**Who needs it and why**
- Orchard and vineyard growers, buying through farm-machinery dealers, need to till and feed the soil under low branches, where no driver can sit.
- The product is a remote-controlled tracked rotary tiller with a dozer blade and a fertiliser hopper.
- Volume: 400 a year.

**Size and mass**
- At most 1,200 mm wide, 1,300 mm high and 3,300 mm long, with blade and tiller raised.
- At most 1,100 kg dry, for a light trailer.
- Mean ground pressure, laden, at most 35 kPa.
- The top lets branches slide over without snagging.

**Work**
- Till settled loam at least 750 mm wide and 130 mm deep, with no unbroken strip in the middle, at 1.5 km/h or faster.
- Travel between blocks at 5 km/h or faster.
- Till for two hours at a stretch. Orchards have no mains supply.
- The blade carries 50 kg of soil, cuts below ground level and lifts 250 mm clear.
- Carry 80 kg of granular fertiliser (2 to 4 mm grains, about 1 kg per litre) and place at least 50 g per metre ahead of the tines.
- Sacks go in over an edge no higher than 1,200 mm.

**Control and safety**
- Every driving and working function by radio from 100 m, including changes of speed and direction.
- A lost signal stops tracks and tines. Tines also stop when lifted.
- A dead machine can be towed.
- No hand can reach moving parts through the hopper (ISO 13857).

**Surroundings and service**
- Mud, dust, twine, rain and hosing down.
- Dealers replace tines and adjust the drives with hand tools.

**The maker**
- A farm-machinery fabricator working in sheet and tube.
- Welded frames vary by about 1 mm a side and can't be machined whole afterwards.
- Dedicated tools must be few.

---

**How much power the soil takes**

I design for a cut 864 mm wide and up to 150 mm deep at 2 km/h, and allow 200 kJ per cubic metre for settled loam. At the required 130 mm, the rotor needs 0.864 × 0.13 × 0.54 m/s × 200 = 12 kW. Tracks, fan, pump and losses add about 3 kW.

Batteries for two hours would hold 30 kWh. At 130 Wh/kg that is 230 kg, with nowhere to recharge. I choose a bought 22 kW single-cylinder diesel of about 178 kg, which leaves a third of its power for roots and full depth.

A hydrostatic rotor drive would suit radio control, but at 75% efficiency the rotor alone would take 16 kW. Power therefore goes by belts, gears and chains. Oil only works the lifts and clutches.

**Fitting the drive under low branches**

The engine lies across the front with its cylinder forward. Three BX belts run back inside the left box to a bought gearbox. Each carries 22 / 3 = 7.3 kW at 16 m/s. The engine slides in slotted beds to tension them.

The hopper sits behind the hood, over the tiller. Beside the engine it would widen the machine, and on top of it would raise the loading edge.

**Tracks that carry without packing the soil**

I expect about 955 kg dry, above my 880 kg budget. With fertiliser that is 10.2 kN on two contact patches of 924 × 200 mm, or 27.5 kPa. Tracks 150 mm wide would give 37 kPa and fail.

All twelve track wheels are alike. At 4,800 a year they are sand cast in iron, which leaves the waist for the guide horns as cast. The running surfaces and bearing seats are turned.

The final drive is 17 to 53 teeth, module 4, in case-hardened 16MnCr5. If one track carries 70% of the weight at a friction of 1, its sprocket sees 7.1 kN × 92 mm = 650 N m and its pinion 210 N m. The tooth force is 6.2 kN on a 36 mm face, roughly 200 MPa at the root.

**Steering that fails to a stop**

Each track has a wet clutch closed by oil at 12 bar and a brake applied by springs. The piston's 6,700 mm² gives 8 kN, of which the brake springs take 3 kN. Lost oil pressure or current stops the track. A screw on each housing frees it for towing. The take-off to the tiller has the same kind of clutch and brake.

Identical 12 V push rods work the governor, main clutch and gear selector. On the selector's 55 mm arm, 500 N gives at least 25 N m, against an estimated 12 N m to shift. The selector and clutch rods never run together, so they share one relay pair.

**Driving a rotor that swings**

The tiller lifts through 48.8 degrees. Take-off and rotor both lie crosswise, so a jointed shaft between them would need a bevel box at each end. Instead, the central chain case is also the lift arm and swings about its own jackshaft, so neither chain changes length.

A case at the rotor's end would avoid a central gap. But at full depth its lower edge would run about 30 mm down in uncut soil, and the lift would pull off-centre. In the middle, a share of wear steel breaks most of the 120 mm strip that the tines miss, and the case runs in that furrow. The share is 106 mm wide from its point back. Tapered to a 50 mm point, it would be only some 60 mm wide at 130 mm deep and leave 30 mm each side.

The rotor turns at 294 rpm and takes 710 N m at full power. The take-off clutch slips at 490 N m, which is 490 × 22 / 12 = 900 N m at the rotor. The 24B chain then pulls 12 kN, against 160 kN to break.

If an outer tine stalls the rotor, its 235 mm tip radius gives 3.8 kN. Acting 0.38 m outside the bearing, that bends the 50 mm shaft to just under 120 MPa, so the shaft is 42CrMo4. The 6310 bearing sees 24 kN, against a static rating of 38 kN.

The 24 tines are hardened C45, each held by two M10 bolts. Dust cups and cassette seals keep soil and twine from the bearings.

**Two lifts from one cylinder bore**

Both rams have a 50 mm bore and a 30 mm rod, and lift by pulling. At 120 bar each gives 1,257 mm² × 12 MPa = 15 kN.

- Tiller: the shortest lever is 95 mm, so 1.4 kN m. About 150 kg at 0.42 m needs 0.6 kN m.
- Blade: the shortest lever is 157 mm, so 2.4 kN m. The soil needs 50 kg × 9.81 × 0.86 m = 0.42 kN m, plus the blade's own weight. The 1.9 kN m left for that would lift over 200 kg at the same reach.

Lock valves hold both loads.

**Metering fertiliser**

An open slot would run on while the machine stands. Two cell wheels, fed by augers, stop the flow when they stop. Their 1.8 mm clearance is smaller than a grain.

Each cell holds about 5.6 ml. Twelve cells at 30 rpm give 2 litres a minute, or about 62 g per metre. A 6 N m worm motor drives them 2 to 1 and gives 12 N m. The real need depends on damp fertiliser.

The grid's 20 mm slots lie about 130 mm above the feeder, where ISO 13857 asks for 120 mm. Its folded edges support a sack.

**Weldments that still bolt together**

The frame, blade, tiller case and hopper are laser-cut, folded or sawn steel, welded and powder coated. Where large weldments meet, I leave 2 mm a side and choose a shim of 1 to 3 mm after measuring. That replaces machining the frame.

Bearing housings and final-drive cases are sand cast and finished separately. Besides the casting patterns, I spend dedicated tools on two shapes. The hood is pressed from 1.2 mm steel, because folded facets would leave corners to catch twigs. The nose mask is moulded in ASA, with its grille and lamp openings in one piece.

**Wires and hoses past the belts**

Battery, oil tank and controller sit in the right box, valves and hand levers in the left. A screwed-down duct carries lines under the belts. Tiller and clutch hoses follow the left rail. The lamp lead enters the hood at its hinge axis and needs a woven sleeve, not in the model yet, because it touches the sheet.

The board's outputs draw at most 27.5 A through a 30 A fuse. The alternator gives 350 W, or 29 A at 12 V.

**Building and servicing it**

The frame and track units come first. The gearbox with its final drives slides in from behind, followed by the hitch and tracks. Then come the clutch and shift rods, fuel tank, blade, engine, hopper, tiller, boxes and hood.

The hood opens 44 degrees. Both large chains are tightened by screws outside their cases. The engine moves 18 mm back to take new belts.

**Check against the brief**

- Volume, 400 a year: the processes suit it; not costed.
- Width: met, 1,087 mm including the decompressor knob.
- Height: met, 1,170 mm.
- Length: met, about 2,920 mm with the rear flap hanging.
- Dry mass: met on the 955 kg estimate; to be weighed.
- Ground pressure: met as a mean, 27.5 kPa, or about 29 kPa with full tanks and 50 kg of soil on the blade; fore-and-aft balance to be weighed.
- Smooth top: missed. The hopper's upright front stands about 170 mm above the hood and the light bar 44 mm. Behind the hopper's open mouth, its rear rim stands another 145 mm higher. Three levers, the radio aerial, the key and the stop button rise from the side boxes, and a branch that catches a valve lever could move the blade or tiller. Before release, sloping tube guards must lead branches over all of these, yet open for filling and leave the stop button in reach, and be tried under low boughs.
- Tilling width and depth: met, 864 and 150 mm.
- Middle strip: to be tested. At 130 mm deep the share leaves (120 − 106) / 2 = 7 mm each side, and that soil must crumble. The wide point takes more pull than a narrow one, and the same test must show that the tracks can give it.
- Tilling speed: met, 1.95 km/h.
- Travel speed: to be tested. The gearbox must give 540 rpm at the pinion for 6 km/h.
- Two hours: about 10.6 usable litres at 4.5 litres an hour gives 2.4 hours; to be tested.
- Blade: met, from about 310 mm above ground to over 50 mm below, with 50 kg.
- Fertiliser: 80 kg fits, with about 82 litres level with the front rim. The spouts drop it about 50 mm ahead of the tines. The 62 g per metre is to be tested.
- Loading edge: met, at most 1,048 mm along the front half of the sides and 1,170 mm at the rear rim.
- Hopper guarding: met through the grid, about 130 mm against 120 mm. Missed at the right-hand drain: with its snap-in plug pulled, the 24 mm hole is 66 mm from the auger, also against 120 mm. Before release, that plug must be fastened so that only a tool removes it.
- Radio: the receiver is rated for 300 m; range, with the guards fitted, and all functions are to be tested.
- Lost signal and lifted tines: the circuits provide both stops; to be tested with the control software, still to be written.
- Towing: provided by the release screws; to be tested.
- Mud and washing: to be tested.
- Hand-tool service: met for tines, belts and the two large chains; access to the track and feeder-chain adjusters is to be tested.

I accept several weak spots. The rotor is narrower than the tracks, so 98 mm at each outer edge stays untilled. Clearance is only 85 mm under the final drives and 114 mm under the raised share. Steering is by eye, without speed feedback, and a gear change takes up to about 4 seconds. Fertiliser falls in two bands, which the tines must mix.

The nose mask is not yet fit to mould: behind the hood it thins to a 0.2 mm edge. Before its mould is ordered, the rim must be worked out again, to end square to the hood's skin at full thickness. The model still has this thin edge, and still lacks the tube guards, the drain plug's fastening and the lamp lead's sleeve.

design.py (build123d, millimetres) builds the pieces and their assembly, and ends with product, the parts list, where each made piece names the folder of its shop programs. Its other words: bodies: what moves as one, the first standing still; joins: how the copies of a body hold; joints: a tree, each at 0 in the pose drawn; stops: copies that meet at the end of a range; loops: pins that close a linkage; couples: gears, screws, belts and cables; rolls: how it runs on the floor; cables: drawn only; order: each copy with the way it comes from, and how far; show: about six seconds of the product at work; along: threaded on before the wire is fixed; digs: goes into the ground; yearly: how many are made in a year; spec: the ratings, loads, sizes and flows of such a product; drives: what moves each axis; tools: tool points with their payload. Part 1 of 6:

FILE: design.py
"""Remote-controlled tracked rotary tiller with dozer blade and fertiliser hopper.
x points to the machine's left, y to its rear, z up. Pairs are (y, z) in the side view."""
import functools
import math
from contextlib import contextmanager

from build123d import *


# ---- Tracks
TRACK_X, TRACK_W, TRACK_LINKS = 430, 200, 38  # rubber track 200 x 72 x 38
CARCASS, TREAD, CORD, HORN = 16, 16, 8, 22  # belt, lug height, depth of the cords, guide horns
WHEEL_R, WHEEL_HALF, WHEEL_WAIST, WHEEL_SEAT = 60, 58, 34, 37
WHEEL_Z = WHEEL_R + CARCASS + TREAD
WHEEL_FIRST, WHEEL_STEP = -430, 308
ROAD_WHEELS = [(WHEEL_FIRST + k * WHEEL_STEP, WHEEL_Z) for k in range(4)]
IDLER, TOP_ROLLER, AXLE = (-538.5, 225), (-90, 240), (495, 232)  # a new track is taut here
SPROCKET_TEETH, SPROCKET_ROOT, SPROCKET_TIP, SPROCKET_T, SPROCKET_TURN = 8, 84, 102, 20, 45
BEAM_HALF, BEAM_T, BEAM_TOP, BEAM_LOW, BEAM_BEND = 80, 6, 175, 58, 8
BEAM_Y, BEAM_WEB_Y = (-468, 532), (-426, 505)
AXLE_HALF = BEAM_HALF - BEAM_T
BEAM_TIES = [(-331, WHEEL_Z), (-240, WHEEL_Z)]
REFLECTOR = (5, 125)
FORK_BACK, FORK_NOSE = 78, 26
IDLER_FORK_T, IDLER_FORK_BEND = 10, 12  # in reverse the idler carries the pull of both runs
SLIDER, SLIDER_L, SLIDER_NUT_T, GUIDE_L, GUIDE_PLAY = 50, 176, 16, 100, 2  # the play takes the raw tube, the fold and the coats
IDLER_TRAVEL, IDLER_TAKE_UP = 60, 25  # back, to fit the track; forward, as it wears
SLIDER_Z = BEAM_TOP + 0.1 + SLIDER / 2
ABUTMENT_Y, ABUTMENT_T = -180, 10

# ---- Frame
SIDE_X, SHIM = 270, 2  # weldments go together with this gap a side, which a shim of 1 to 3 fills as measured
RAIL_X, RAIL_H, RAIL_W, RAIL_T, RAIL_Z, RAIL_Y = SIDE_X - SHIM, 100, 50, 5, 220, (-650, 240)
RAIL_TOP = RAIL_Z + RAIL_H / 2
RAIL_BOLTS = [(y, RAIL_Z + z) for y in (-110, -55, 155, 210) for z in (-22, 22)]  # M16, on faces masked from the coat
CROSS, CROSS_Y, CROSS_L = 60, (-185, 32), 2 * (TRACK_X - BEAM_HALF)
FRONT_TUBE_L, TUBE_WALL = 590, 4
OUTRIGGER, OUTRIGGER_Y, OUTRIGGER_L, POST_X = 40, (-630, 60), 1016, 245
BED_Y, BED_TOP, BED_EDGES, BED_T, FOOT_X, FOOT_HALF, FOOT_T, BED_WASHER_T = (-520, -300), 322, (-70, 75), 6, 155, 135, 20, 5
BELT_TAKE_UP, BELT_EASE, JACK_X, JACK_Y, JACK_UP, JACK_T = 37, 18, 125, -249, 12, 12  # the engine slides forward, and back to take the belts
STAND_TOP, STAND_HALF, STAND_T = 600, POST_X + OUTRIGGER / 2, 4

# ---- Engine and belts
CRANK, BELT_C = (-410, 530), 637.5  # V-belts BX, 17 x 11, inside length 1800
INPUT = (CRANK[0] + BELT_C, CRANK[1])
PULLEY_D, CLUTCH_D, BELT_X = 140, 220, (310, 329, 348)
BELT_W, BELT_H, BELT_UP, BELT_SLOPE, GROOVE_DEPTH = 17, 11, 4.2, math.tan(math.radians(19)), 15
FLYWHEEL_X, PULLEY_PCD = 240, 70
LEVER_ARM, ROD_SPAN, ROD_CLOSED = 90, 160, 155  # push rods of clutch and governor
ROD_BASE = (INPUT[0] - ROD_SPAN, INPUT[1] - LEVER_ARM)  # where the rods of clutch and gear shift are pinned to the frame
RELEASE_X, GOVERNOR_X, GOVERNOR = 165, -105, (-400, 700)
CLEVIS_GAP, TAB_T, RELEASE_TURN, RELEASE_LIFT = 22, 6, 25, 3
FAN, FAN_D, FAN_PULLEYS, FAN_BELT_X, CORE_X, CORE_TOP = (-670, 710), 168, (220, 80), 165, 70, 800  # 6000 rpm, 0.4 m3/s
DECOMPRESSOR, KNOB = (-815, 512), (520, -897)

# ---- Transaxle
MODULE, PINION_TEETH, WHEEL_TEETH, BACKLASH = 4, 17, 53, 0.2  # a track slips before its pinion carries 220 N m
CENTRES = MODULE * (PINION_TEETH + WHEEL_TEETH) / 2
PINION = (AXLE[0] - CENTRES, AXLE[1])
GEARBOX_HALF, TAIL_HALF, CLUTCH_SQUARE, CLUTCH_TURN, CLUTCH_PCD, CLUTCH_PILOT = 75, 55, 120, -60, 96, 70
PAN_X, PAN_DEPTH, PAN_FLOOR, PAN_WALL, PAN_RIM, PAN_FLANGE = 205, 64, 10, 8, 26, 13
GASKET, GASKET_SHEET = 1, 1.2  # squeezed and free
PAN_ROOM = (117, 64)  # inside radii round wheel and pinion
PAN_BOLTS = [(134, 22), (134, 68), (134, 112), (134, -22), (134, -68), (134, -112)]  # radius, angle
PAN_DOWELS = [(134, 0), (-CENTRES - 81, 0)]
PINION_X, PINION_W, GEAR_X, GEAR_W, GEAR_HUB, GEAR_WINDOW = 224, 40, 226, 36, 55, 40
SIDE_T, HOUSING_L, HOUSING_PCD, HOUSING_D = 12, 122, 122, 90
SHAFT_X, HUB_X, HUB_L = 220, 398, 62
SELECTOR, SELECTOR_D, SELECTOR_HALF, SELECTOR_T = (238, 368), 16, 100, 6
SHIFT_ARM, SHIFT_TURN, SHIFT_X = 55, 103, SELECTOR_HALF + SELECTOR_T  # the push rod's fork, on the right
CABLE_ARM, CABLE_LINE, CABLE_X, CABLE_HOLE = 55, 53, 112, 9.5  # like cranks on the hand lever and on the selector's left end
CABLE_LUG = (350, SELECTOR[1] + CABLE_LINE)
TAIL_BOLTS = [(475, 395), (475, 432), (475, 572)]
LEG_BOLTS = [(545, 410), (600, 410), (572, 452)]

# ---- Blade, about its pivot
BLADE_PIVOT, BLADE_HALF, BLADE_T, CHEEK_T = (-750, 212), 484, 4, 6
BLADE_FACE = [(-872, 120), (-761, 197), (-614, 346)]
CHEEK = [(-645, 398), (-913, 178), (-862, 96), (-745, 172), (-588, 330)]
ARM, ARM_WALL, ARM_X, ARM_Y, ARM_TIE_Y, SLEEVE_L, RIB_T = 50, 5, 235, (-400, 32), -300, 55, 6
BLADE_BEAM, BLADE_BEAM_HALF, BLADE_BEAM_AT, BLADE_LUG_T = (70, 40), 420, 95, 12  # behind the lower facet
BLADE_RAM_BASE, BLADE_RAM_PIN = (-770, 410), (ARM_TIE_Y, 63)
PIN_D, PIN_HOLE, LONG_GRIP, SHORT_GRIP, LUG_R, LUG_T = 24.9, 25.2, 80, 51, 27, 10
RAM_DEAD, BLADE_STROKE, TILLER_STROKE = 235, 75, 125  # cylinders 50/30, eyes for 25 mm pins; the stroke ends stop both lifts

# ---- Tiller, about its jackshaft and along its chain case
# At 22 kW the take-off gives 390 N m at 540 rpm, and the rotor takes 710 N m at 294 rpm; the take-off clutch slips at 900 N m on the rotor.
# The 20B chain then pulls 6.3 kN (21 MPa in its joints, 95 kN to break) and the 24B chain 9.7 kN (17 MPa, 160 kN).
TILLER_PIVOT, TILLER_TURN, TILLER_DOWN, PTO_TURN = (580, 290), 19, 29, 131.5
CHAIN_24B, CHAIN_20B, CHAIN_08B = (38.1, 25.4, 25.4, 33.4, 5.5), (31.75, 19.05, 19.56, 26.4, 4), (12.7, 8.51, 7.75, 11.8, 1.6)  # pitch, roller, inside width, plates
TILLER_TEETH, TILLER_C, TILLER_LINKS = (12, 12), 418, 34  # both chains are 2 mm slack, and a skid takes that up
PTO_TEETH, PTO_C, PTO_LINKS, PTO_CHAIN_X, PTO_HUB_X = (12, 22), 264, 34, 112, (84, 121.5)
SKID_R, SKID_L, SKID_H, SKID_T, SKID_HOLE, TILLER_SKID, PTO_SKID, ADJUSTER_L = 100, 64, 23, 16, 14, 180, 100, 90
CASE_R, CASE_HALF, CASE_T, CASE_EAR, CASE_PLUG = 114, 32, 8, (114, 126), (170, 25)
CASE_POSTS, SHIELD_POSTS, SHARE_BOLTS = [(112, 25), (306, 25)], [(250, 128), (370, 128)], [(250, -127), (330, -127)]
BAND_R, BAND_T, CASE_BOLT_R, CASE_BOLT_STEP, CASE_GASKET, CASE_SHEET = 99, 3, 103, 76, 2.4, 3
TRUNNION_D, TRUNNION_PCD, TRUNNION_PILOT, TRUNNION_FLANGE, TRUNNION_X, SEAL_X = 130, 160, 126, 178, 83, 70
EYE_D, EYE_PCD, EYE_FLANGE, HITCH_X, HITCH_T = 146, 172, 196, TAIL_HALF + SHIM, 10
PTO_ROOM, PTO_BACK_T, PTO_RIM, PTO_RIM_T, PTO_COVER_X, PTO_COVER_T, PTO_BOSS_PCD = (81, 131), 4, 19, 6, 140, 3, 72
BEARING_X, ROTOR_SHAFT_HALF, ROTOR_BOLT_X, ROTOR_TUBE_X, ROTOR_TUBE, ROTOR_SEAT = 38, 215, 187, (85, 376), (63.5, 8), 133
DUST_CUP, DUST_CUP_L, DUST_CAP_T = (139.7, 3), 20, 4
DISC_X, DISC_T, DISC_SQUARE, DISC_STEP, ROTOR_TURN = (134, 246, 358), 8, 104, 30, 25
TINE_T, TINE_EDGES, TINE_KNEE, TINE_BLADE, TINE_BEND, TINE_SWEEP = 8, (-92, -56), 178, 76, 60, 25  # tip radius 235, 150 deep
TINE_BEVEL, TINE_LAND, TINE_RADIUS, TINE_EDGE_FROM = 30, 1.5, 20, 85
SHIELD_R, SHIELD_HALF, SHIELD_T, SHIELD_END_T, SHIELD_ANGLES = 263, 440, 2.5, 3, range(26, 147, 24)
FLAP_HINGE_R, FLAP_FACETS, FLAP_CREASE, FLAP_OPEN, FLAP_SWING, FLAP_STOP, FLAP_T = 292, (120, 110), 24, 115, 196, 35, 2
TILLER_RAM_BASE, STAND_TUBE, LEG_T, LIFT_SENSOR = (580, 800), (685, 715), 8, (633, 414)
LEG_X = SIDE_X - SHIM - LEG_T

# ---- Hopper, about its feeder shaft
FEEDER, HOPPER_HALF, HOPPER_T, HOPPER_SIDE_T, TROUGH_R, RIM_W = (870, 750), 447, 2, 3, 48, 35
HOPPER_FRONT = [(-190, 275), (-186, 62), (-168, 35)]
HOPPER_REAR = [(255, 302), (130, 420)]
HOPPER_DIP, HOPPER_LIP = (10, 298), 28
SADDLE_BOLTS = [(-128, -45), (-80, -55)]
CHUTE, CHUTE_X, CHUTE_L, SPOUT_L, OUTLET_UP = 40, 200, 215, 170, 26
CELL_WHEEL_D, CELL_WHEEL_W, CELLS, CELL_D, CELL_DEEP = 87, 32, 6, 20, 22  # two wheels give 2 litres a minute
PORT_UP, PORT_W, SHROUD_R, SHROUD_ANGLES, SHROUD_T = 21, 20, 45.3, (168, 205, 226), 6  # 1.8 round the wheel, less than a granule
FEED_TUBE, FEED_TUBE_L, FEED_BOLT_X = (26.9, 3.2), 870, 410
FLIGHT_D, FLIGHT_PITCH, FLIGHT_L, FLIGHT_FROM, DRAIN, DRAIN_D = 82, 55, 165, 19, (0, -33), 24
GRID_UP, GRID_Y, GRID_HALF, GRID_T, GRID_SLOT, GRID_STEP, LEDGE_W, LEDGE_T = 175, (-180, 160), 408, 3, 20, 28, 62, 5
GRID_LIP, GRID_BORDER = 30, 11  # the folded edges carry a sack that is laid on the grid
FEED_TEETH, FEED_LINKS, FEED_C, FEED_TURN, FEED_CHAIN_X = (30, 15), 78, 351.1, 235, 490
GUARD_R, GUARD_DEEP, GUARD_T, GUARD_POSTS, MOTOR_PCD, MOTOR_SLOT = (88, 58), 55, 2, (110, 270), 54, (-2, 8)

# ---- Side boxes
BOX_X, BOX_FRONT, BOX_FLOOR, BOX_TOP, BOX_T, BOX_CORNER, BOX_GAP_X = (290, 520), {1: -870, -1: -670}, 395, 665, 2, 55, 352
BOX_TAIL = [(430, BOX_FLOOR), (585, 440), (605, 590), (568, BOX_TOP)]
BOX_BOLT_X, LID_SCREW_X, LID_END, BAY_END = (372, 492), (375, 490), 344, -785
LID_SCREW_Y = {1: (-765, -135, 332), -1: (-560, -140, 332)}
FINGER_SLOTS, VENT_R = [(450, -495), (450, -83)], (24, 72)
GAP_SCREWS = [(378, 422), (378, 638)]
CLIP_SCREWS = [(-750, 425), (-750, 630), (-385, 640), (482, 490)]
KEY_SWITCH, STOP_BUTTON, GEAR_LEVER, FILTER = (492, -20), (480, 125), (440, -828, 620), (430, -760)
VALVE, VALVE_LEVER_X, VALVE_LEVER, VALVE_LEAN, GEAR_LEAN = (430, -560), (418, 442), (-690, 605), 38, 22
TANK_L, TANK_W, TANK_H, TANK_T, TANK_R, TANK_BASE = 400, 170, 190, 2, 30, 3  # 12 litres
TANK_BOLTS = [(u * (TANK_L / 2 + 13), v * 60) for u in (-1, 1) for v in (-1, 1)]
OIL_TANK, BATTERY, CONTROLLER, OIL_FILTER, RECEIVER = (-393, -385), (-402, 196), (-432, -35), (445, -280), (-385, -40)
BATTERY_SIZE, CONTROLLER_SIZE, BOARD_SIZE = (175, 242, 190), (124, 170, 60), (100, 146, 1.6)
BOARD_HOLES = [(u * 45, v * 68) for u in (-1, 1) for v in (-1, 0, 1)]

# ---- Hood. Rows from tail to chin: lower edge (y, z), crown (y, z), half width
HOOD_ROWS = [(375, 660, 375, 838, 280), (100, 657, 100, 846, 280), (-175, 652, -175, 854, 280), (-440, 648, -450, 852, 279),
             (-615, 645, -675, 843, 274), (-715, 644, -816, 815, 269), (-779, 632, -916, 759, 264), (-824, 605, -985, 677, 260),
             (-858, 556, -1030, 578, 258), (-900, 456, -1053, 450, 258), (-945, 290, -1066, 275, 258)]
HOOD_T, HOOD_FLAT, HOOD_TAIL, HOOD_CHIN, HOOD_TILT = 1.2, 95, 342, 325, -20  # tilt: as it lies in the press
NOSE_WINDOW = [(-1100, 346), (-1052, 346), (-1040, 442), (-1024, 520), (-992, 566), (-952, 648), (-990, 640), (-1100, 640)]  # y, z
BROW_SLOT = [(-1000, 704), (-960, 704), (-928, 708, 3), (-936, 698, 3), (-970, 684), (-1000, 684)]
FILLER_D, FILLER_Y, LIGHT_BAR_Y, LIGHT_BAR_FEET = 124, (-690, 50), -290, 75
LAMP = [(22, 562, 10), (150, 562, 10), (196, 582, 10), (200, 638, 10), (60, 632, 25), (22, 600, 10)]
LAMP_BOWLS, LAMP_SCREWS, LAMP_BACK = [(72, 597, 32), (152, 601, 31)], [(112, -1012, 548), (108, -972, 650)], -915
GRILLE_Z, GRILLE_STEP, GRILLE_BARS = 372, 33, 5
HINGE, HOOP_TOP = (420, 800), 825  # the radiator cap slides under the hoop
STRUT_BASE, STRUT_EYE, STRUT_L, STRUT_STROKE = (175, 625), (315, 722), 224, 60  # past centre, the gas spring presses the hood shut
BOW_Y, BOW_T, BOW_DEEP = (125, 325), 4, 22
HINGE_X = HITCH_X + HITCH_T + 0.1
COWL, COWL_Y, COWL_SCREW_X, COWL_SCREW_Y = [(320, BOX_TOP), (281, BOX_TOP), (226, 832)], (348, 560), 305, (385, 525)

S235, S355, DC01, C45, CRMO = "mild steel S235", "structural steel S355", "steel DC01", "steel C45", "alloy steel 42CrMo4"
IRON, GEAR_STEEL, FREE_STEEL, WEAR_STEEL = "cast iron", "case-hardening steel 16MnCr5", "free-cutting steel 11SMnPb30", "wear steel 450 HB"
RED, BEIGE, BLACK, ZINC, BRIGHT = "#e0262e paint", "#bdb0a0 paint", "#1d1c1e paint", "zinc steel", "bright steel"
PITCH = {3: 0.5, 4: 0.7, 5: 0.8, 6: 1, 8: 1.25, 10: 1.5, 12: 1.75, 14: 1.5, 16: 2}  # M14 is the fine thread of oil and fuel ports
CUT = Mode.SUBTRACT
PIECES = {}


def made(name, material, finish, **more):
    PIECES[name] = {"folder": name.lower().replace(" ", "_"), "material": material, "finish": finish, **more}
    return functools.cache


def bought(name, sold_as, material=None, finish=None, grams=None, **more):
    facts = {"bought": sold_as, "material": material, "finish": finish, "grams": grams, **more}
    PIECES[name] = {word: value for word, value in facts.items() if value is not None}
    return functools.cache


# ---------------------------------------------------------------- Sketches and features
def polar(radius, angle, centre=(0, 0)):
    return (centre[0] + radius * math.cos(math.radians(angle)), centre[1] + radius * math.sin(math.radians(angle)))


def heading(a, b):
    return math.degrees(math.atan2(b[1] - a[1], b[0] - a[0]))


def turned(point, angle, centre=(0, 0)):
    return polar(math.hypot(*point), heading((0, 0), point) + angle, centre)


def about(datum, points):
    return [(p[0] - datum[0], p[1] - datum[1], *p[2:]) for p in points]


def bolt_circle(pcd, count, first=45, centre=(0, 0)):
    return [polar(pcd / 2, first + 360 * k / count, centre) for k in range(count)]


def corners(w, h, centre=(0, 0)):
    return [(centre[0] + u * w / 2, centre[1] + v * h / 2) for u, v in ((-1, -1), (1, -1), (1, 1), (-1, 1))]


def through_arcs(arcs):
    """The sketch round a row of corners (one point) and arcs (three points), joined by lines."""
    edges = [Edge.make_three_point_arc(*arc) for arc in arcs if len(arc) == 3]
    edges += [Edge.make_line(a[-1], b[0]) for a, b in zip(arcs, arcs[1:] + arcs[:1]) if math.dist(a[-1], b[0]) > 1e-6]
    face = Face(Wire(edges))
    return face if face.normal_at().Z > 0 else -face


def outline(*points):
    """A closed sketch through corners (u, v) or (u, v, radius)."""
    arcs = []
    for before, p, after in zip(points[-1:] + points[:-1], points, points[1:] + points[:1]):
        if len(p) < 3 or not p[2]:
            arcs.append([p[:2]])
            continue
        way = heading(before, p)
        turn = (heading(p, after) - way + 180) % 360 - 180
        back, hand = p[2] * math.tan(math.radians(abs(turn) / 2)), math.copysign(90, turn)
        centre = polar(p[2], way + hand, polar(-back, way, p))
        arcs.append([polar(p[2], way - hand + turn * k / 2, centre) for k in range(3)])
    return through_arcs(arcs)


def wrap_arcs(circles):
    leave = [heading(a, b) - math.degrees(math.acos((a[2] - b[2]) / math.dist(a[:2], b[:2]))) for a, b in zip(circles, circles[1:] + circles[:1])]
    return [(c, a, (b - a) % 360) for c, a, b in zip(circles, leave[-1:] + leave[:-1], leave)]


def wrap(*circles):
    """The sketch that a string makes round circles (u, v, radius), anticlockwise."""
    return through_arcs([[polar(c[2], a + span * k / 2, c) for k in range(3)] if c[2] else [c[:2]] for c, a, span in wrap_arcs(circles)])


def fold(line, t, radius):
    """The section of a bent sheet that lies to the left of a line; a corner may give its own inside radius."""
    near, far = [], []
    for k, p in enumerate(line):
        way = heading(line[k - 1], p) if k else heading(p, line[1])
        turn = (heading(p, line[k + 1]) - way + 180) % 360 - 180 if 0 < k < len(line) - 1 else 0
        r = p[2] if len(p) > 2 else radius
        near.append((*p[:2], turn and r + t * (turn > 0)))
        far.append((*polar(t / math.cos(math.radians(turn / 2)), way + 90 + turn / 2, p), turn and r + t * (turn < 0)))
    return outline(*near, *far[::-1])


def hoop_line(*half):
    return [(-x, z) for x, z in half] + list(half[::-1])


def rounded(w, h, r, centre=(0, 0)):
    return outline(*[(*p, r) for p in corners(w, h, centre)])


def slot(a, b, d):
    return wrap((*a, d / 2), (*b, d / 2))


def profile(*points):
    """Half the section of a round piece, as (diameter, z) or (diameter, z, radius)."""
    return Plane.XZ * outline(*[(d / 2, *rest) for d, *rest in points])


def across(y):
    """The plane of (x, z) at y; it looks forward."""
    return Plane.XZ.offset(-y)


def drill(d, points, plane=Plane.XY, depth=2000):
    with Locations(*[plane.location * Pos(*p) for p in points]):
        Cylinder(d / 2, 2 * depth, mode=CUT)


def block(xs, ys, zs, r=0, mode=Mode.ADD):
    box = Solid.make_box(*[abs(b - a) for a, b in (xs, ys, zs)], Plane((min(xs), min(ys), min(zs))))
    add(box.fillet(r, box.edges()) if r else box, mode=mode)


def rod(d, a, b, mode=Mode.ADD):
    add(Solid.make_cylinder(d / 2, math.dist(a, b), Plane(a, z_dir=Vector(b) - Vector(a))), mode=mode)


def boss(d, z0, z1, at=(0, 0), mode=Mode.ADD):
    rod(d, (*at, z0), (*at, z1), mode)


def hexagon(flats):
    return outline(*bolt_circle(flats / math.cos(math.pi / 6), 6, 0))


def hollow_section(w, h, wall, length, start=0):
    extrude(Plane.XY.offset(start) * rounded(w, h, 2 * wall), length)
    extrude(Plane.XY.offset(start) * rounded(w - 2 * wall, h - 2 * wall, wall), length, mode=CUT)


def mitred_tube(size, wall, ends, mitres):
    with BuildPart(mode=Mode.PRIVATE) as tube:
        hollow_section(size, size, wall, ends[1] - ends[0] + 2 * size, ends[0] - size)
        for z, mitre, keep in zip(ends, mitres, (Keep.TOP, Keep.BOTTOM)):
            split(bisect_by=Plane((0, 0, z), z_dir=(-math.tan(math.radians(mitre)), 0, 1)), keep=keep)
    return tube.part


def shim(holes, d, rim):
    """It lies round the holes of a bolted joint; rim are those at its corners, anticlockwise."""
    with BuildPart() as sheet:
        extrude(wrap(*[(*p, 1.2 * d) for p in about(holes[0], [holes[k] for k in rim])]), SHIM)
        drill(d, about(holes[0], holes))
    return sheet.part


def ring(bore, d, length, start=0):
    revolve(profile((bore, start), (d, start), (d, start + length), (bore, start + length)), Axis.Z)


def tapped_end(d, z, way, depth):
    """Profile corners of a blind tapped hole, from its point to its mouth at z."""
    core, drilled = round(d - PITCH[d], 1), depth + 3 * PITCH[d]
    return [(0, z - way * (drilled + 0.3 * core)), (core, z - way * drilled), (core, z - way * depth), (d, z - way * depth), (d, z)]


KEYS = {14: (5, 5, 3, 2.3), 20: (6, 6, 3.5, 2.8), 60: (18, 11, 7, 4.4)}  # DIN 6885: b, h, t1, t2
KEY_L = {14: 16, 20: 20, 60: 70}
KEY_TURNS = {d: (0, 180) if d > 30 else (0,) for d in KEYS}  # the tiller shafts carry two keys in each hub, at 76 MPa
# Involute splines, side fit: module, teeth, flank angle, profile shift, tip, root. 30, 36 and 48 mate with bought parts, to JIS D 2001; 40 and 48 are hobbed to full depth
SPLINES = {30: (2, 13, 20, 0.8, 29.6, 25.2), 36: (2, 16, 20, 0.8, 35.6, 31.2), 40: (1, 38, 25, 0, 40, 35.5), 48: (2, 22, 20, 0.8, 47.6, 42.2)}
SPLINE_DEPTH, SPLINE_RELIEF, COLLAR_RELIEF = 2, 14, 19  # the hob runs out in the relief


def key_outline(d):
    reach = (KEY_L[d] - KEYS[d][0]) / 2
    return slot((0, -reach), (0, reach), KEYS[d][0])


def key_seat(d, z):
    for turn in KEY_TURNS[d]:
        extrude(Rot(0, 0, turn) * (Plane.YZ.offset(d / 2 - KEYS[d][2]) * Pos(0, z) * key_outline(d)), 10, mode=CUT)


def keyed_bore(d):
    drill(d, [(0, 0)])
    for turn in KEY_TURNS[d]:
        block((0, polar(d / 2 + KEYS[d][3], turn)[0]), (-KEYS[d][0] / 2, KEYS[d][0] / 2), (-500, 500), mode=CUT)


def spline_sizes(d):
    """Tip and root diameter of a splined shaft."""
    return SPLINES[d][-2:]


def spline_flanks(d, hub=False):
    """The flanks as arcs; a hub has 0.06 of backlash."""
    m, teeth, angle, shift, tip, root = SPLINES[d]
    pitch_d, thick = m * teeth, m * (math.pi / 2 + 2 * shift * math.tan(math.radians(angle)))
    tip, root, thick = (tip + 0.4, d - 2 * SPLINE_DEPTH, thick + 0.06) if hub else (tip, root, thick)
    lean = lambda at: math.acos(pitch_d * math.cos(math.radians(angle)) / at)
    half = lambda at: math.degrees(thick / pitch_d + math.tan(lean(pitch_d)) - lean(pitch_d) - math.tan(lean(at)) + lean(at))
    return [[polar(at / 2, 360 * k / teeth + hand * half(at)) for at in (root, (root + tip) / 2, tip)[::-hand]] for k in range(teeth) for hand in (-1, 1)]


def spline_teeth(d, z0, z1):
    """Cuts the gaps of a spline into a shaft of the tip diameter."""
    flanks = spline_flanks(d)
    mouth = lambda p: [polar(d / 2 + 1, heading((0, 0), p))]
    extrude([Plane.XY.offset(z0) * through_arcs([mouth(a[0]), a, b, mouth(b[-1])]) for a, b in zip(flanks[1::2], flanks[2::2] + flanks[:1])], z1 - z0, mode=CUT)


def splined_bore(d):
    extrude(through_arcs(spline_flanks(d, hub=True)), 200, both=True, mode=CUT)


def hub_bore(d, length):
    """Corners of the bore that a spline is broached in, with a lead-in at both ends, from the top down."""
    minor = d - 2 * SPLINE_DEPTH - 0.2
    return [(minor + 2, length), (minor, length - 1), (minor, 1), (minor + 2, 0)]


def gear_outline(teeth):
    """Involute teeth of 20 degrees, the first on +x."""
    r = MODULE * teeth / 2
    base, root, tip = r * math.cos(math.radians(20)), r - 1.25 * MODULE, r + MODULE
    involute = lambda radius: math.tan(math.acos(base / radius)) - math.acos(base / radius)
    half = lambda radius: math.degrees((math.pi * MODULE / 2 - BACKLASH) / (2 * r) + involute(r) - involute(max(radius, base)))
    low, foot = max(base, root + 1.7), 0.8 + 10 / teeth  # the fillet that the hob leaves
    arcs = []
    for k in range(teeth):
        for hand in (-1, 1):
            at = lambda radius, more=0: polar(radius, 360 * k / teeth + hand * (half(radius) + math.degrees(more / radius)))
            flank = [[at(root, foot), at(root + (low - root) / 4, foot / 3), at(low)]] + [[at(a), at((a + b) / 2), at(b)] for a, b in ((low, r), (r, tip))]
            arcs += flank if hand < 0 else [arc[::-1] for arc in flank[::-1]]
    return through_arcs(arcs)


# ---------------------------------------------------------------- Standard parts
HEX = {5: (8, 3.5, 4.7, 6.2), 6: (10, 4, 5.2, 7), 8: (13, 5.3, 6.8, 9.2), 10: (16, 6.4, 8.4, 11.4), 12: (18, 7.5, 10.8, 14.4), 16: (24, 10, 14.8, 19.6)}  # flats, head, nut, lock nut
BEARINGS = {"6204": (20, 47, 14, 28.6), "6009": (45, 75, 16, 56), "6310": (50, 110, 27, 69)}  # bore, outside, width, inner ring
CIRCLIPS = {20: (19, 1.2, 2.6), 25: (23.9, 1.2, 3), 30: (28.6, 1.5, 3.5), 40: (37.5, 1.75, 4.4)}  # DIN 471: groove, thickness, width


@functools.cache
def make_bolt(d, length):
    flats, head = HEX[d][:2]
    with BuildPart() as bolt:
        extrude(hexagon(flats), head)
        revolve(profile((flats, head), (1.3 * flats, head), (1.3 * flats, head - 0.12 * flats)), Axis.Z, mode=CUT)
        revolve(profile((0, 0), (d, 0), (d, 0.6 - length), (d - 1.2, -length), (0, -length)), Axis.Z)
    return bolt.part


@functools.cache
def make_screw(d, length):
    head, high = {3: 5.7, 4: 7.6, 5: 9.5, 6: 10.5}[d], 0.55 * d
    with BuildPart() as screw:
        revolve(profile((0, -length), (d, -length), (d, 0), (head, 0), (head, 0.15 * high), (0.8 * head, 0.6 * high), (0.42 * head + 0.4, high), (0, high)), Axis.Z)
        extrude(Plane.XY.offset(0.4 * high) * hexagon(0.6 * d), high, mode=CUT)
    return screw.part


@functools.cache
def make_nut(d):
    with BuildPart() as nut:
        extrude(hexagon(HEX[d][0]), HEX[d][2])
        drill(d, [(0, 0)])
    return nut.part


@functools.cache
def make_lock_nut(d):
    flats, _, nut, high = HEX[d]
    with BuildPart() as lock_nut:
        extrude(hexagon(flats), nut)
        revolve(profile((0, nut), (0.94 * flats, nut), (0.8 * flats, high), (0, high)), Axis.Z)
        drill(d, [(0, 0)])
    return lock_nut.part


@functools.cache
def make_shoulder_screw(d, length):
    thread = {6: 5, 10: 8}[d]
    with BuildPart() as screw:
        boss(thread, -1.6 * thread, 0)
        boss(d - 0.04, 0, length + 0.2)
        boss(1.6 * d, length + 0.2, length + 0.7 * d)
        extrude(Plane.XY.offset(length + 0.3 * d) * hexagon(d / 2), d, mode=CUT)
    return screw.part


@functools.cache
def make_inner_ring(number):
    bore, _, width, middle = BEARINGS[number]
    with BuildPart() as race:
        ring(bore, middle, width)
    return race.part


@functools.cache
def make_outer_ring(number):
    _, d, width, middle = BEARINGS[number]
    with BuildPart() as race:
        revolve(profile((middle + 0.1, 0.3), (d - 7, 0.3), (d - 7, 0), (d, 0), (d, width), (d - 7, width), (d - 7, width - 0.3), (middle + 0.1, width - 0.3)), Axis.Z)
    return race.part


@functools.cache
def make_seal(bore, d, width):
    with BuildPart() as seal:
        revolve(profile((d + 0.25, 0), (d + 0.25, width), (bore + 2, width), (bore, width - 2), (bore, 1.5), (bore + 4, 1.5), (bore + 5, width - 2), (d - 4, width - 2), (d - 4, 0)), Axis.Z)
    return seal.part


@functools.cache
def make_circlip(d):
    groove, t, width = CIRCLIPS[d]
    with BuildPart() as clip:
        ring(groove, groove + 2 * width, t)
        block((-2, 2), (0, d), (0, t), mode=CUT)
    return clip.part


@functools.cache
def make_key(d):
    with BuildPart() as key:
        extrude(Plane.YZ * key_outline(d), KEYS[d][1])
    return key.part


@bought("Set screw", "ISO4026 M8x12")
def make_set_screw():
    with BuildPart() as screw:
        revolve(profile((0, 0), (8, 0), (8, -11), (5.5, -12), (0, -12)), Axis.Z)
        extrude(hexagon(4), -4, mode=CUT)
    return screw.part


@bought("Clinch nut", "CLINCH M6")
def make_clinch_nut():
    with BuildPart() as nut:
        revolve(profile((6, -0.9), (8.7, -0.9), (8.7, 0), (11, 0), (11, 4), (6, 4)), Axis.Z)
    return nut.part


def chain_runs(size, teeth, centres, skid=None):
    """The arcs and straights of a chain, anticlockwise: pitches, circle, first angle, degrees a pitch. A skid about its centre bows the lower run in."""
    r1, r2 = [size[0] / 2 / math.sin(math.pi / n) for n in teeth]
    arcs, runs = wrap_arcs([(0, 0, r1), *([(*skid, -SKID_R - size[1] / 2)] if skid else []), (centres, 0, r2)]), []
    for (c, a, span), (c2, a2, _) in zip(arcs, arcs[1:] + arcs[:1]):
        turn = 2 * math.degrees(math.asin(size[0] / 2 / c[2]))
        runs += [((span - 360 * (c[2] < 0)) / turn, c, a, turn), (math.dist(polar(c[2], a2, c), polar(c2[2], a2, c2)) / size[0], c, a2, 0)]
    return runs


def chain_pins(size, teeth, centres, links, skid=None):
    """Where the pins of a roller chain lie, clockwise."""
    pins = []
    for s in range(links):
        for run, c, a, turn in chain_runs(size, teeth, centres, skid):
            if 0 <= s < run:
                pins.append(polar(0 if turn else s * size[0], a + 90, polar(c[2], a + s * turn, c)))
            s -= run
    return pins[::-1]


def band_point(room, centres, along, hand=-1):
    """A point inside the lower or upper straight of a chain case, and the heading into the case."""
    out = hand * math.degrees(math.acos((room[0] - room[1]) / centres))
    return polar(along, out - hand * 90, polar(room[0], out)), out + 180


def skid_centre(size, teeth, centres, links, foot, way):
    """The centre of a skid's curve, when its screw has pushed it in until the chain is taut."""
    slack = lambda at: abs(links - sum(run[0] for run in chain_runs(size, teeth, centres, at)))
    return min((polar(SKID_H + k / 20 - SKID_R, way, foot) for k in range(300)), key=slack)


def roller_chain(size, teeth, centres, links, skid=None):
    pitch, roller, inside, high, plate = size
    pins = chain_pins(size, teeth, centres, links, skid)
    edges = {1: [], -1: []}
    for before, p, after in zip(pins[-1:] + pins[:-1], pins, pins[1:] + pins[:1]):
        for hand, edge in edges.items():  # waisted link plates
            edge += [polar(high / 2, heading(before, after) + hand * a, p) for a in (110, 70)]
            edge += [polar(0.38 * high, heading(p, after) + hand * 90, polar(pitch / 2, heading(p, after), p))]
    with BuildPart() as chain:
        extrude(outline(*edges[1]), inside / 2 + 2 * plate, both=True)
        extrude(outline(*edges[-1]), inside, both=True, mode=CUT)
        block((-200, centres + 200), (-200, 200), (-inside / 2, inside / 2), mode=CUT)
        with Locations(*pins):
            Cylinder(roller / 2, inside + plate)
    return chain.part


def chain_sprocket(size, teeth, bore, hub, ends, first=0):
    """The teeth lie about z = 0, and the hub between the ends."""
    pitch, roller, inside = size[:3]
    r, t, flank = pitch / 2 / math.sin(math.pi / teeth), math.floor(inside - 0.5), 22 + 180 / teeth
    with BuildPart() as sprocket:
        arcs = []
        for k in range(teeth):
            a = first + 360 * k / teeth
            seat = [polar(0.51 * roller, a + turn, polar(r, a)) for turn in (-118, 180, 118)]
            arcs += [[polar(0.55 * roller, a - flank, seat[0])], seat, [polar(0.55 * roller, a + flank, seat[2])]]
        extrude(through_arcs(arcs), t / 2, both=True)
        boss(hub, *ends)
        splined_bore(bore) if bore in SPLINES else keyed_bore(bore)
        if size == CHAIN_08B:
            rod(8, (0, 0, ends[1] - 8), (0, hub, ends[1] - 8), CUT)  # set screw
    return sprocket.part


def ram_eye(x, way):
    rod(50, (x, 0, -15), (x, 0, 15))
    block((x, x + way * 30), (-20, 20), (-15, 15))
    drill(PIN_HOLE, [(x, 0)])


def ram_barrel(stroke):
    front = RAM_DEAD + stroke - 41
    with BuildPart() as barrel:
        rod(60, (29, 0, 0), (front, 0, 0))
        ram_eye(0, 1)
        for x in (55, 91 + stroke):  # ports G 3/8
            rod(25, (x, 0, 0), (x, 40, 0))
            rod(16.7, (x, 28, 0), (x, 40, 0), CUT)
        rod(50, (51, 0, 0), (91 + stroke, 0, 0), CUT)
        rod(30.1, (60, 0, 0), (front, 0, 0), CUT)
    return barrel.part


def ram_rod(stroke):
    closed = RAM_DEAD + stroke
    with BuildPart() as piston:
        rod(49.9, (51 - closed, 0, 0), (91 - closed, 0, 0))
        rod(29.98, (60 - closed, 0, 0), (-27, 0, 0))
        ram_eye(0, -1)
    return piston.part


def pivot_pin(grip):
    groove, t, _ = CIRCLIPS[25]
    with BuildPart() as pin:
        revolve(profile((0, -6), (30, -6), (32, -5), (32, 0), (PIN_D, 0), (PIN_D, grip + 0.4), (groove, grip + 0.4), (groove, grip + 0.5 + t),
                        (PIN_D, grip + 0.5 + t), (PIN_D, grip + 5), (PIN_D - 2, grip + 6), (0, grip + 6)), Axis.Z)
    return pin.part


@made("Long pin", C45, ZINC)
def make_long_pin():
    return pivot_pin(LONG_GRIP)


@made("Short pin", C45, ZINC)
def make_short_pin():
    return pivot_pin(SHORT_GRIP)


# ---------------------------------------------------------------- Frame
@made("Rail", S235, BLACK)
def make_rail():
    h, inner = RAIL_H / 2, RAIL_H / 2 - RAIL_T
    with BuildPart() as rail:
        extrude(outline((-h, 0), (h, 0), (h, RAIL_W), (inner, RAIL_W), (inner, RAIL_T), (-inner, RAIL_T), (-inner, RAIL_W), (-h, RAIL_W)), RAIL_Y[1] - RAIL_Y[0])
        drill(17.5, [(z - RAIL_Z, y - RAIL_Y[0]) for y, z in RAIL_BOLTS], Plane.XZ)
    return rail.part


@made("Rail shim", DC01, ZINC)
def make_rail_shim():
    return shim(RAIL_BOLTS, 17.5, (0, 6, 7, 1))


@made("Cross tube", S235, BLACK)
def make_cross_tube():
    with BuildPart() as tube:
        hollow_section(CROSS, CROSS, TUBE_WALL, CROSS_L)
    return tube.part


@made("Front tube", S235, BLACK)
def make_front_tube():
    with BuildPart() as tube:
        hollow_section(RAIL_W, RAIL_H, TUBE_WALL, FRONT_TUBE_L)
    return tube.part


@made("Post", S235, BLACK)
def make_post():
    with BuildPart() as post:
        hollow_section(OUTRIGGER, OUTRIGGER, TUBE_WALL, BOX_FLOOR - OUTRIGGER - RAIL_TOP)
    return post.part


HOOP_X, HOOP_BOLT_X = FLYWHEEL_X + 6, 272


@made("Outrigger", S235, BLACK)
def make_outrigger():
    with BuildPart() as tube:
        hollow_section(OUTRIGGER, OUTRIGGER, TUBE_WALL, OUTRIGGER_L, -OUTRIGGER_L / 2)
        drill(11, [(0, s * x) for x in (*BOX_BOLT_X, HOOP_BOLT_X) for s in (-1, 1)], across(OUTRIGGER / 2), 10)
    return tube.part


@bought("Rivet nut", "blind rivet nut M8, small flush head, sheet 3-5.5, steel", "steel", ZINC, 6, threads=[{"male": False, "d": 8, "pitch": 1.25, "from": [0, 0, -6], "to": [0, 0, -15]}])
def make_rivet_nut():
    with BuildPart() as nut:  # without the bulge that setting raises
        revolve(profile((9, 0), (11.06, 0), (11.06, -6), (10.9, -6), (10.9, -15), (8, -15), (8, -6), (9, -6)), Axis.Z)
    return nut.part


@made("Engine bed", S235, BLACK)
def make_engine_bed():
    high, (front, rear) = BED_TOP - RAIL_TOP, BED_EDGES
    with BuildPart() as bed:
        extrude(Plane.YZ * fold([(rear, 0), (rear, high), (front, high), (front, 0)], BED_T, BED_T), RAIL_X - 8, both=True)
        for s in (-1, 1):  # slots to tension the belts
            extrude(slot((s * FOOT_X, -BELT_TAKE_UP), (s * FOOT_X, BELT_EASE), 13.5), high, mode=CUT)
    return bed.part


@bought("Bed washer", "hardened washer for slots DIN 6340, 13 x 35 x 5", C45, "blackened steel", 32)
def make_bed_washer():
    with BuildPart() as washer:
        ring(13, 35, BED_WASHER_T)
    return washer.part


@made("Jack lug", S235, BLACK)
def make_jack_lug():
    with BuildPart() as lug:  # its screw pushes the engine against the belts' pull
        extrude(wrap((-22, -JACK_UP, 0), (22, -JACK_UP, 0), (8, 6, 8), (-8, 6, 8)), JACK_T)
        drill(12, [(0, 0)])
    return lug.part


@made("Tank post", S235, BLACK)
def make_tank_post():
    with BuildPart() as post:
        hollow_section(OUTRIGGER, OUTRIGGER, TUBE_WALL, STAND_TOP - STAND_T - BOX_FLOOR)
    return post.part


@made("Tank stand", S235, BLACK)
def make_tank_stand():
    with BuildPart() as stand:
        extrude(Plane.YZ * fold([(80, -28), (80, 0), (-80, 0), (-80, -28)], STAND_T, STAND_T), STAND_HALF, both=True)
        drill(9, TANK_BOLTS)
    return stand.part


@made("Push rod tab", S235, BLACK)
def make_push_rod_tab():
    low = BOX_FLOOR - INPUT[1] + LEVER_ARM
    with BuildPart() as tab:
        extrude(wrap((-19, low, 0), (5, low, 0), (0, 0, 11)), TAB_T)
        drill(6.1, [(0, 0)])
    return tab.part


@made("Blade lug", S355, BLACK)
def make_blade_lug():
    back = RAIL_Y[0] - RAIL_W - BLADE_PIVOT[0]
    with BuildPart() as lug:
        extrude(wrap((back, -34, 0), (back, 50, 0), (0, 0, 32)), BLADE_LUG_T)
        drill(PIN_HOLE, [(0, 0)])
    return lug.part


@made("Ram bracket", S355, BLACK)
def make_ram_bracket():
    with BuildPart() as bracket:
        extrude(wrap(*about(BLADE_RAM_BASE, [(RAIL_Y[0], RAIL_TOP, 0), (RAIL_Y[0], BOX_FLOOR + 10, 0), (*BLADE_RAM_BASE, LUG_R),
                                             (RAIL_Y[0] - RAIL_W - 10, 310, 0), (RAIL_Y[0] - RAIL_W, RAIL_TOP, 0)])), LUG_T)
        drill(PIN_HOLE, [(0, 0)])
    return bracket.part


# ---------------------------------------------------------------- Track units
@made("Track beam", S355, BLACK)
def make_track_beam():
    top, low = BEAM_TOP - WHEEL_Z, BEAM_LOW - WHEEL_Z
    (front, rear), (web_front, web_rear) = BEAM_Y, BEAM_WEB_Y
    with BuildPart() as beam:
        extrude(across(rear) * fold([(BEAM_HALF, low), (BEAM_HALF, top), (-BEAM_HALF, top), (-BEAM_HALF, low)], BEAM_T, BEAM_BEND), rear - front)
        for end, web in ((front, web_front), (rear, web_rear)):
            extrude(Plane.YZ * outline((end, 22), (web, top - 32), (web, top), (end, top)), BEAM_HALF, both=True, mode=CUT)
        extrude(slot((0, AXLE[0] - 80), (0, rear), 40), top, mode=CUT)  # the sprocket dips through the web
        drill(12.5, [(y, 0) for y, _ in ROAD_WHEELS], Plane.YZ)
        drill(9, [(y, 0) for y, _ in BEAM_TIES], Plane.YZ)
    return beam.part


def wheel_fork(below, t, bend):
    half = AXLE_HALF + t
    with BuildPart() as fork:
        extrude(Plane.XY.offset(-below) * fold([(half, -FORK_NOSE), (half, FORK_BACK), (-half, FORK_BACK), (-half, -FORK_NOSE)], t, bend), below + FORK_NOSE)
        fillet(fork.edges().filter_by(Axis.X).group_by(Axis.Y)[0], 20)
        drill(12.5, [(0, 0)], Plane.YZ)
    return fork.part


@made("Idler fork", S235, BLACK)
def make_idler_fork():
    return wheel_fork(IDLER[1] - BEAM_TOP - 1, IDLER_FORK_T, IDLER_FORK_BEND)


@made("Roller fork", S235, BLACK)
def make_roller_fork():
    return wheel_fork(TOP_ROLLER[1] - BEAM_TOP, BEAM_T, BEAM_BEND)


@made("Slider", S235, BLACK)
def make_slider():
    with BuildPart() as slider:
        hollow_section(SLIDER, SLIDER, TUBE_WALL, SLIDER_L)
    return slider.part


@made("Slider nut", S235, BLACK, threads=[{"male": False, "d": 16, "pitch": 2, "from": [0, 0, 0], "to": [0, 0, SLIDER_NUT_T]}])
def make_slider_nut():
    with BuildPart() as nut:
        extrude(rounded(SLIDER - 3, SLIDER - 3, 7), SLIDER_NUT_T)
        drill(16, [(0, 0)])
    return nut.part


@made("Slider guide", S235, BLACK)
def make_slider_guide():
    half, high = (SLIDER + GUIDE_PLAY) / 2, SLIDER + GUIDE_PLAY
    with BuildPart() as guide:
        extrude(across(GUIDE_L) * fold([(-half, 0), (-half, high), (half, high), (half, 0)], 4, 5), GUIDE_L)
    return guide.part


@made("Abutment", S235, BLACK)
def make_abutment():
    with BuildPart() as plate:
        extrude(wrap((-45, BEAM_TOP - SLIDER_Z, 0), (45, BEAM_TOP - SLIDER_Z, 0), (0, 0, 22)), ABUTMENT_T)
        drill(14.2, [(0, 0)])
    return plate.part


SCREW_HEX, SCREW_HEAD, SCREW_NECK, SCREW_TAIL, JAM_NUT_T = 24, 14, ABUTMENT_T + 0.6, 30, 8
SCREW_L = math.ceil(ABUTMENT_Y - IDLER[0] - FORK_BACK - SLIDER_L) + IDLER_TAKE_UP + 10


@made("Tension screw", C45, ZINC, threads=[{"male": True, "d": 16, "pitch": 2, "from": [0, 0, SCREW_HEAD + 4], "to": [0, 0, SCREW_L]},
                                           {"male": True, "d": 10, "pitch": 1.5, "from": [0, 0, -SCREW_TAIL], "to": [0, 0, -SCREW_NECK - 3]}])
def make_tension_screw():
    with BuildPart() as screw:
        extrude(hexagon(SCREW_HEX), SCREW_HEAD)
        revolve(profile((0, -SCREW_TAIL), (8, -SCREW_TAIL), (10, 1 - SCREW_TAIL), (10, -SCREW_NECK - 3), (7.8, -SCREW_NECK - 3), (7.8, -SCREW_NECK), (14, -SCREW_NECK), (14, 0),
                        (13, SCREW_HEAD), (13, SCREW_HEAD + 4), (16, SCREW_HEAD + 4), (16, SCREW_L - 1.5), (13, SCREW_L), (0, SCREW_L)), Axis.Z)
    return screw.part


@bought("Jam nut", "ISO4035 M16")
def make_jam_nut():
    with BuildPart() as nut:
        extrude(hexagon(SCREW_HEX), JAM_NUT_T)
        drill(16, [(0, 0)])
    return nut.part


WHEEL_GROOVE = [(2 * WHEEL_R, 36), (2 * WHEEL_WAIST, 32, 5)]  # for the guide horns


@made("Track wheel", IRON, BLACK)
def make_track_wheel():
    floor = WHEEL_SEAT - 0.2  # the axle's shoulders alone space the bearings
    half = [(41, floor), (46.98, floor), (46.98, WHEEL_HALF - 1), (49, WHEEL_HALF), (2 * WHEEL_R - 4, WHEEL_HALF), (2 * WHEEL_R, WHEEL_HALF - 2), *WHEEL_GROOVE]  # seats 47 N7 for bearings 6204
    with BuildPart() as wheel:
        revolve(profile(*half, *[(d, -z, *r) for d, z, *r in half[::-1]]), Axis.Z)
    return wheel.part


@made("Wheel axle", C45, BRIGHT)
def make_wheel_axle():
    half = [*tapped_end(12, AXLE_HALF, 1, 23), (19, AXLE_HALF), (19.985, AXLE_HALF - 1), (19.985, WHEEL_SEAT), (25, WHEEL_SEAT)]  # 20 g6: the standing rings slide on
    with BuildPart() as axle:
        revolve(profile(*half, *[(d, -z) for d, z in half[::-1]]), Axis.Z)
    return axle.part


@made("Seal sleeve", C45, ZINC)
def make_seal_sleeve():
    length = AXLE_HALF - WHEEL_SEAT - BEARINGS["6204"][2]
    with BuildPart() as sleeve:
        revolve(profile((20.1, 0), (27, 0), (28, 1), (28, length - 1), (27, length), (20.1, length)), Axis.Z)
    return sleeve.part


@made("Beam tie", FREE_STEEL, ZINC)
def make_beam_tie():
    half = [*tapped_end(8, AXLE_HALF, 1, 17), (17, AXLE_HALF), (18, AXLE_HALF - 0.5)]
    with BuildPart() as tie:
        revolve(profile(*half, *[(d, -z) for d, z in half[::-1]]), Axis.Z)
    return tie.part


def track_circles(out):
    return [(*c, r + out) for c, r in ((AXLE, SPROCKET_ROOT), (TOP_ROLLER, WHEEL_R), (IDLER, WHEEL_R), (ROAD_WHEELS[0], WHEEL_R), (ROAD_WHEELS[-1], WHEEL_R))]

def track_places(phase):
    """A place on the cord line for each link, its x outward; phase 0 is a sprocket tooth."""
    arcs, runs = wrap_arcs(track_circles(CORD)), []
    for (c, a, span), (c2, a2, _) in zip(arcs, arcs[1:] + arcs[:1]):
        runs += [(math.radians(span) * c[2], c, a, True), (math.dist(polar(c[2], a2, c), polar(c2[2], a2, c2)), c, a2, False)]
    length, places = sum(run[0] for run in runs), []
    for k in range(TRACK_LINKS):
        s = (math.radians((SPROCKET_TURN - arcs[0][1]) % 360) * arcs[0][0][2] + (k + phase) * length / TRACK_LINKS) % length
        for run, c, a, bent in runs:
            if 0 <= s < run:
                a += bent * math.degrees(s / c[2])
                places.append(Location((*polar(0 if bent else s, a + 90, polar(c[2], a, c)), 0), a))
            s -= run
    return places


@bought("Rubber track", "rubber track 200 x 72 x 38, steel cords and inserts", "rubber NR", "#2a2929 rubber", 19000)
def make_rubber_track():
    skin, tip = CARCASS - CORD, CARCASS + TREAD - CORD
    lug = outline((skin - 5, -20), (tip, -11), (tip, 11), (skin - 5, 20))
    horn = outline((2 - CORD - 1, -14), (2 - CORD - 1, 14), (-CORD - HORN, 6), (-CORD - HORN, -6))
    with BuildPart() as track:
        extrude(wrap(*track_circles(CARCASS)), TRACK_W / 2, both=True)
        extrude(wrap(*track_circles(0)), TRACK_W, both=True, mode=CUT)
        extrude([p * Pos(0, 0, z) * lug for z, phase in ((14, 0.3), (-TRACK_W / 2, 0.7)) for p in track_places(phase)], TRACK_W / 2 - 14)
        extrude([p * Pos(0, 0, z) * horn for z in (14, -29) for p in track_places(0.5)], 15)
        with Locations(*track_places(0)):
            Box(40, 42, SPROCKET_T + 4, mode=CUT)  # windows between the inserts
        block((-700, 700), (-20, 0), (-TRACK_W, TRACK_W), mode=CUT)  # lugs flatten on the ground
    return track.part


@bought("Reflector", "self-adhesive amber reflector 160 x 70", "acrylic", "#f5a31c plastic", 40)
def make_reflector():
    with BuildPart() as reflector:
        extrude(rounded(160, 70, 6), 3)
    return reflector.part


@made("Track sprocket", S355, BLACK)
def make_track_sprocket():
    arcs = []
    for k in range(SPROCKET_TEETH):
        a = 360 * k / SPROCKET_TEETH
        arcs += [[polar(SPROCKET_TIP, a + turn) for turn in (-8, 0, 8)], [polar(SPROCKET_ROOT, a + turn) for turn in (13, 22.5, 32)]]  # flanks of 14 degrees
    with BuildPart() as sprocket:
        extrude(through_arcs(arcs), SPROCKET_T)
        drill(70.3, [(0, 0)])
    return sprocket.part


HUB_SHOULDER = TRACK_X - SPROCKET_T / 2 - HUB_X
HUB_SECTION = [(78, 0), (80, 1), (80, HUB_SHOULDER), (70, HUB_SHOULDER), (70, HUB_L - 1), (68, HUB_L), *hub_bore(40, HUB_L)]


@made("Sprocket hub", S355, BLACK)
def make_sprocket_hub():
    with BuildPart() as hub:
        revolve(profile(*HUB_SECTION), Axis.Z)
        splined_bore(40)
    return hub.part


@made("End washer", S235, ZINC)
def make_end_washer():
    with BuildPart() as washer:
        ring(13, 58, 6)
    return washer.part


# ---------------------------------------------------------------- Final drives
def pan_outline(out):
    return wrap((0, 0, PAN_ROOM[0] + out), (-CENTRES, 0, PAN_ROOM[1] + out))


PAN_HOLES = [polar(*p) for p in PAN_BOLTS] + [polar(81, a, (-CENTRES, 0)) for a in (125, -125)]
PAN_DRAFT, SPOT_FACE = 2, 1.6


def case_casting(stock=0):
    under = PAN_DEPTH - PAN_FLANGE
    with BuildPart() as case:
        extrude(-(Plane.XY.offset(under) * pan_outline(PAN_WALL)), under + stock, taper=PAN_DRAFT)
        extrude(Plane.XY.offset(under) * pan_outline(PAN_RIM), PAN_FLANGE + stock, taper=PAN_DRAFT)
        extrude(-(Plane.XY.offset(PAN_DEPTH + 5) * pan_outline(0)), PAN_DEPTH + 5 - PAN_FLOOR, taper=PAN_DRAFT, mode=CUT)
        fillet(case.edges().filter_by_position(Axis.Z, PAN_FLOOR - 0.1, PAN_FLOOR + 0.1), 4)
        fillet(case.faces().filter_by_position(Axis.Z, under - 0.1, under + 0.1).filter_by(Plane.XY)[0].inner_wires()[0].edges(), 3)
    return case.part


@made("Final drive case", IRON, BLACK)
def make_final_drive_case():
    with BuildPart() as case:
        add(case_casting())
        drill(CLUTCH_PILOT, [(-CENTRES, 0)])
        drill(9, bolt_circle(CLUTCH_PCD, 4, 45, (-CENTRES, 0)))
        drill(20, bolt_circle(CLUTCH_PCD, 4, 45, (-CENTRES, 0)), Plane.XY.offset(PAN_FLOOR + 5 - SPOT_FACE), 5)
        drill(8, PAN_HOLES + PAN_DOWELS)
    return case.part


@made("Final drive gasket", "rubber NBR", "black rubber")
def make_final_drive_gasket():
    with BuildPart() as gasket:
        extrude(pan_outline(PAN_RIM), GASKET_SHEET)
        extrude(pan_outline(1), GASKET_SHEET, mode=CUT)
        drill(9, PAN_HOLES + PAN_DOWELS)
    return gasket.part


OIL_PLUGS = [(-90, -45), (0, -106)]  # level and drain


@bought("Oil plug", "screw plug DIN908 M14x1.5, steel, hexagon socket 6, with captive copper ring", "steel", ZINC, 20,
        threads=[{"male": True, "d": 14, "pitch": 1.5, "from": [0, 0, 0], "to": [0, 0, -10.5]}])
def make_oil_plug():
    with BuildPart() as plug:
        revolve(profile((0, -10.5), (14, -10.5), (14, 0), (18, 0), (18, 1.5), (19, 1.5), (19, 4.5), (0, 4.5)), Axis.Z)
        extrude(Plane.XY.offset(4.5) * hexagon(6), -7, mode=CUT)
    return plug.part


@made("Side plate", S235, BLACK)
def make_side_plate():
    nose, root, half = RAIL_BOLTS[0][0] - 28 - AXLE[0], CROSS_Y[1] + 45 - AXLE[0], RAIL_H / 2 - 4
    low, high = RAIL_Z - half - AXLE[1], RAIL_Z + half - AXLE[1]
    with BuildPart() as plate:
        extrude(wrap((root, high, 0), (root, low, 0), (0, 0, PAN_ROOM[0] + PAN_RIM + 4), (115, 228, 15), (40, 228, 15), (-40, 142, 0), (-175, 90, 0)), SIDE_T)
        extrude(outline((nose, low, 12), (root, low), (root, high), (nose, high, 12)), SIDE_T)  # it passes over the cross tube
        drill(HOUSING_D, [(0, 0)])
        drill(16, about(AXLE, RAIL_BOLTS))
        drill(12, about(AXLE, LEG_BOLTS) + bolt_circle(HOUSING_PCD, 4))
        drill(14, OIL_PLUGS)
        drill(9, PAN_HOLES)
        drill(8, PAN_DOWELS)
    return plate.part


@bought("Dowel", "ISO2338 8x24")
def make_dowel():
    with BuildPart() as dowel:
        revolve(profile((0, 0), (6.4, 0), (8, 0.8), (8, 23.2), (6.4, 24), (0, 24)), Axis.Z)
    return dowel.part


@made("Axle housing", "ductile iron", BLACK)
def make_axle_housing():
    d, end, seat = HOUSING_D, HOUSING_L, 74.98  # 75 N7
    with BuildPart() as housing:  # seats for two bearings 6009 and a seal
        revolve(profile((77, 0), (d - 2, 0), (d - 0.05, 1), (d - 0.05, SIDE_T), (148, SIDE_T), (148, SIDE_T + 14), (d, SIDE_T + 14), (d, end - 1), (d - 2, end),
                        (77, end), (seat, end - 1), (seat, end - 26), (68, end - 26), (68, 16), (seat, 16), (seat, 1)), Axis.Z)
        drill(13.5, bolt_circle(HOUSING_PCD, 4))
    return housing.part


GEAR_L, SHAFT_END = SIDE_X - GEAR_X, HUB_X + HUB_L - 1 - SHAFT_X
SHAFT_SPLINES = [(0, SIDE_X - SHAFT_X - SPLINE_RELIEF), (HUB_X + COLLAR_RELIEF - SHAFT_X, SHAFT_END)]  # 30 MPa when a track slips, with half the teeth bearing


def spline_relief(d, shoulder, length):
    """Profile corners from a shoulder, through the relief, to the start of the teeth."""
    tip, root = spline_sizes(d)
    return [(root - 0.2, shoulder), (root - 0.2, shoulder + length), (tip, shoulder + length)]


def half_shaft_section():
    gear, inner, collar, hub = [x - SHAFT_X for x in (GEAR_X, SIDE_X, SIDE_X + HOUSING_L - 10, HUB_X)]
    tip, end = spline_sizes(40)[0], SHAFT_END
    return [(0, 0), (tip - 2, 0), (tip, 1), (tip, gear - 1.95), (37.5, gear - 1.95), (37.5, gear - 0.1), (tip, gear - 0.1), *spline_relief(40, inner, -SPLINE_RELIEF)[::-1],
            (44, inner), (45.01, inner + 1), (45.01, collar), (54, collar), (55, collar + 1), (55, hub), *spline_relief(40, hub, COLLAR_RELIEF),
            (tip, end - 1), (tip - 2, end), *tapped_end(12, end, 1, 23)[::-1]]


@made("Half shaft", CRMO, BRIGHT)
def make_half_shaft():
    with BuildPart() as shaft:
        revolve(profile(*half_shaft_section()), Axis.Z)
        for ends in SHAFT_SPLINES:
            spline_teeth(40, *ends)
    return shaft.part


@made("Final gear", GEAR_STEEL, "blackened steel")
def make_final_gear():
    with BuildPart() as gear:
        extrude(gear_outline(WHEEL_TEETH), GEAR_W)
        boss(GEAR_HUB, 0, GEAR_L)
        revolve(profile(*hub_bore(40, GEAR_L), (0, 0), (0, GEAR_L)), Axis.Z, mode=CUT)
        splined_bore(40)
        drill(GEAR_WINDOW, bolt_circle(128, 6, 30))
    return gear.part


@made("Pinion", GEAR_STEEL, "blackened steel")
def make_pinion():
    with BuildPart() as pinion:
        extrude(gear_outline(PINION_TEETH), PINION_W)
        revolve(profile(*hub_bore(30, PINION_W), (0, 0), (0, PINION_W)), Axis.Z, mode=CUT)
        splined_bore(30)
    return pinion.part


GEARBOX = ("transaxle gearbox 22 kW, 3 forward and 1 reverse on one selector shaft with detents and sprung forks, main clutch 200 N m in a 3 B pulley 220, "
           "two wet steering clutches with spring-applied brakes and tow release, independent take-off 540 rpm with wet clutch 490 N m and spring-applied brake, oil at 12 bar")
PTO = polar(PTO_C, PTO_TURN, TILLER_PIVOT)
LAYSHAFT, COUNTERSHAFT = (300, 440), (330, 333)
FIRST_PAIR, SECOND_PAIR, THIRD_PAIR, PTO_PAIR = (34, 81), (34, 77), (42, 62), (55, 60)  # pitch radii
STEERING_X, STEERING_SEAT, PISTON_D, PISTON_T, PISTON_STROKE, PISTON_SEAT, PTO_PISTON_X, PTO_PORT_X = 150, 82, 100, 10, 3, 16, 19.5, 90
RAMP_X, RAMP_R, THRUST_X, PULLEY_X = 235, 37, 280, BELT_X[0] - 14
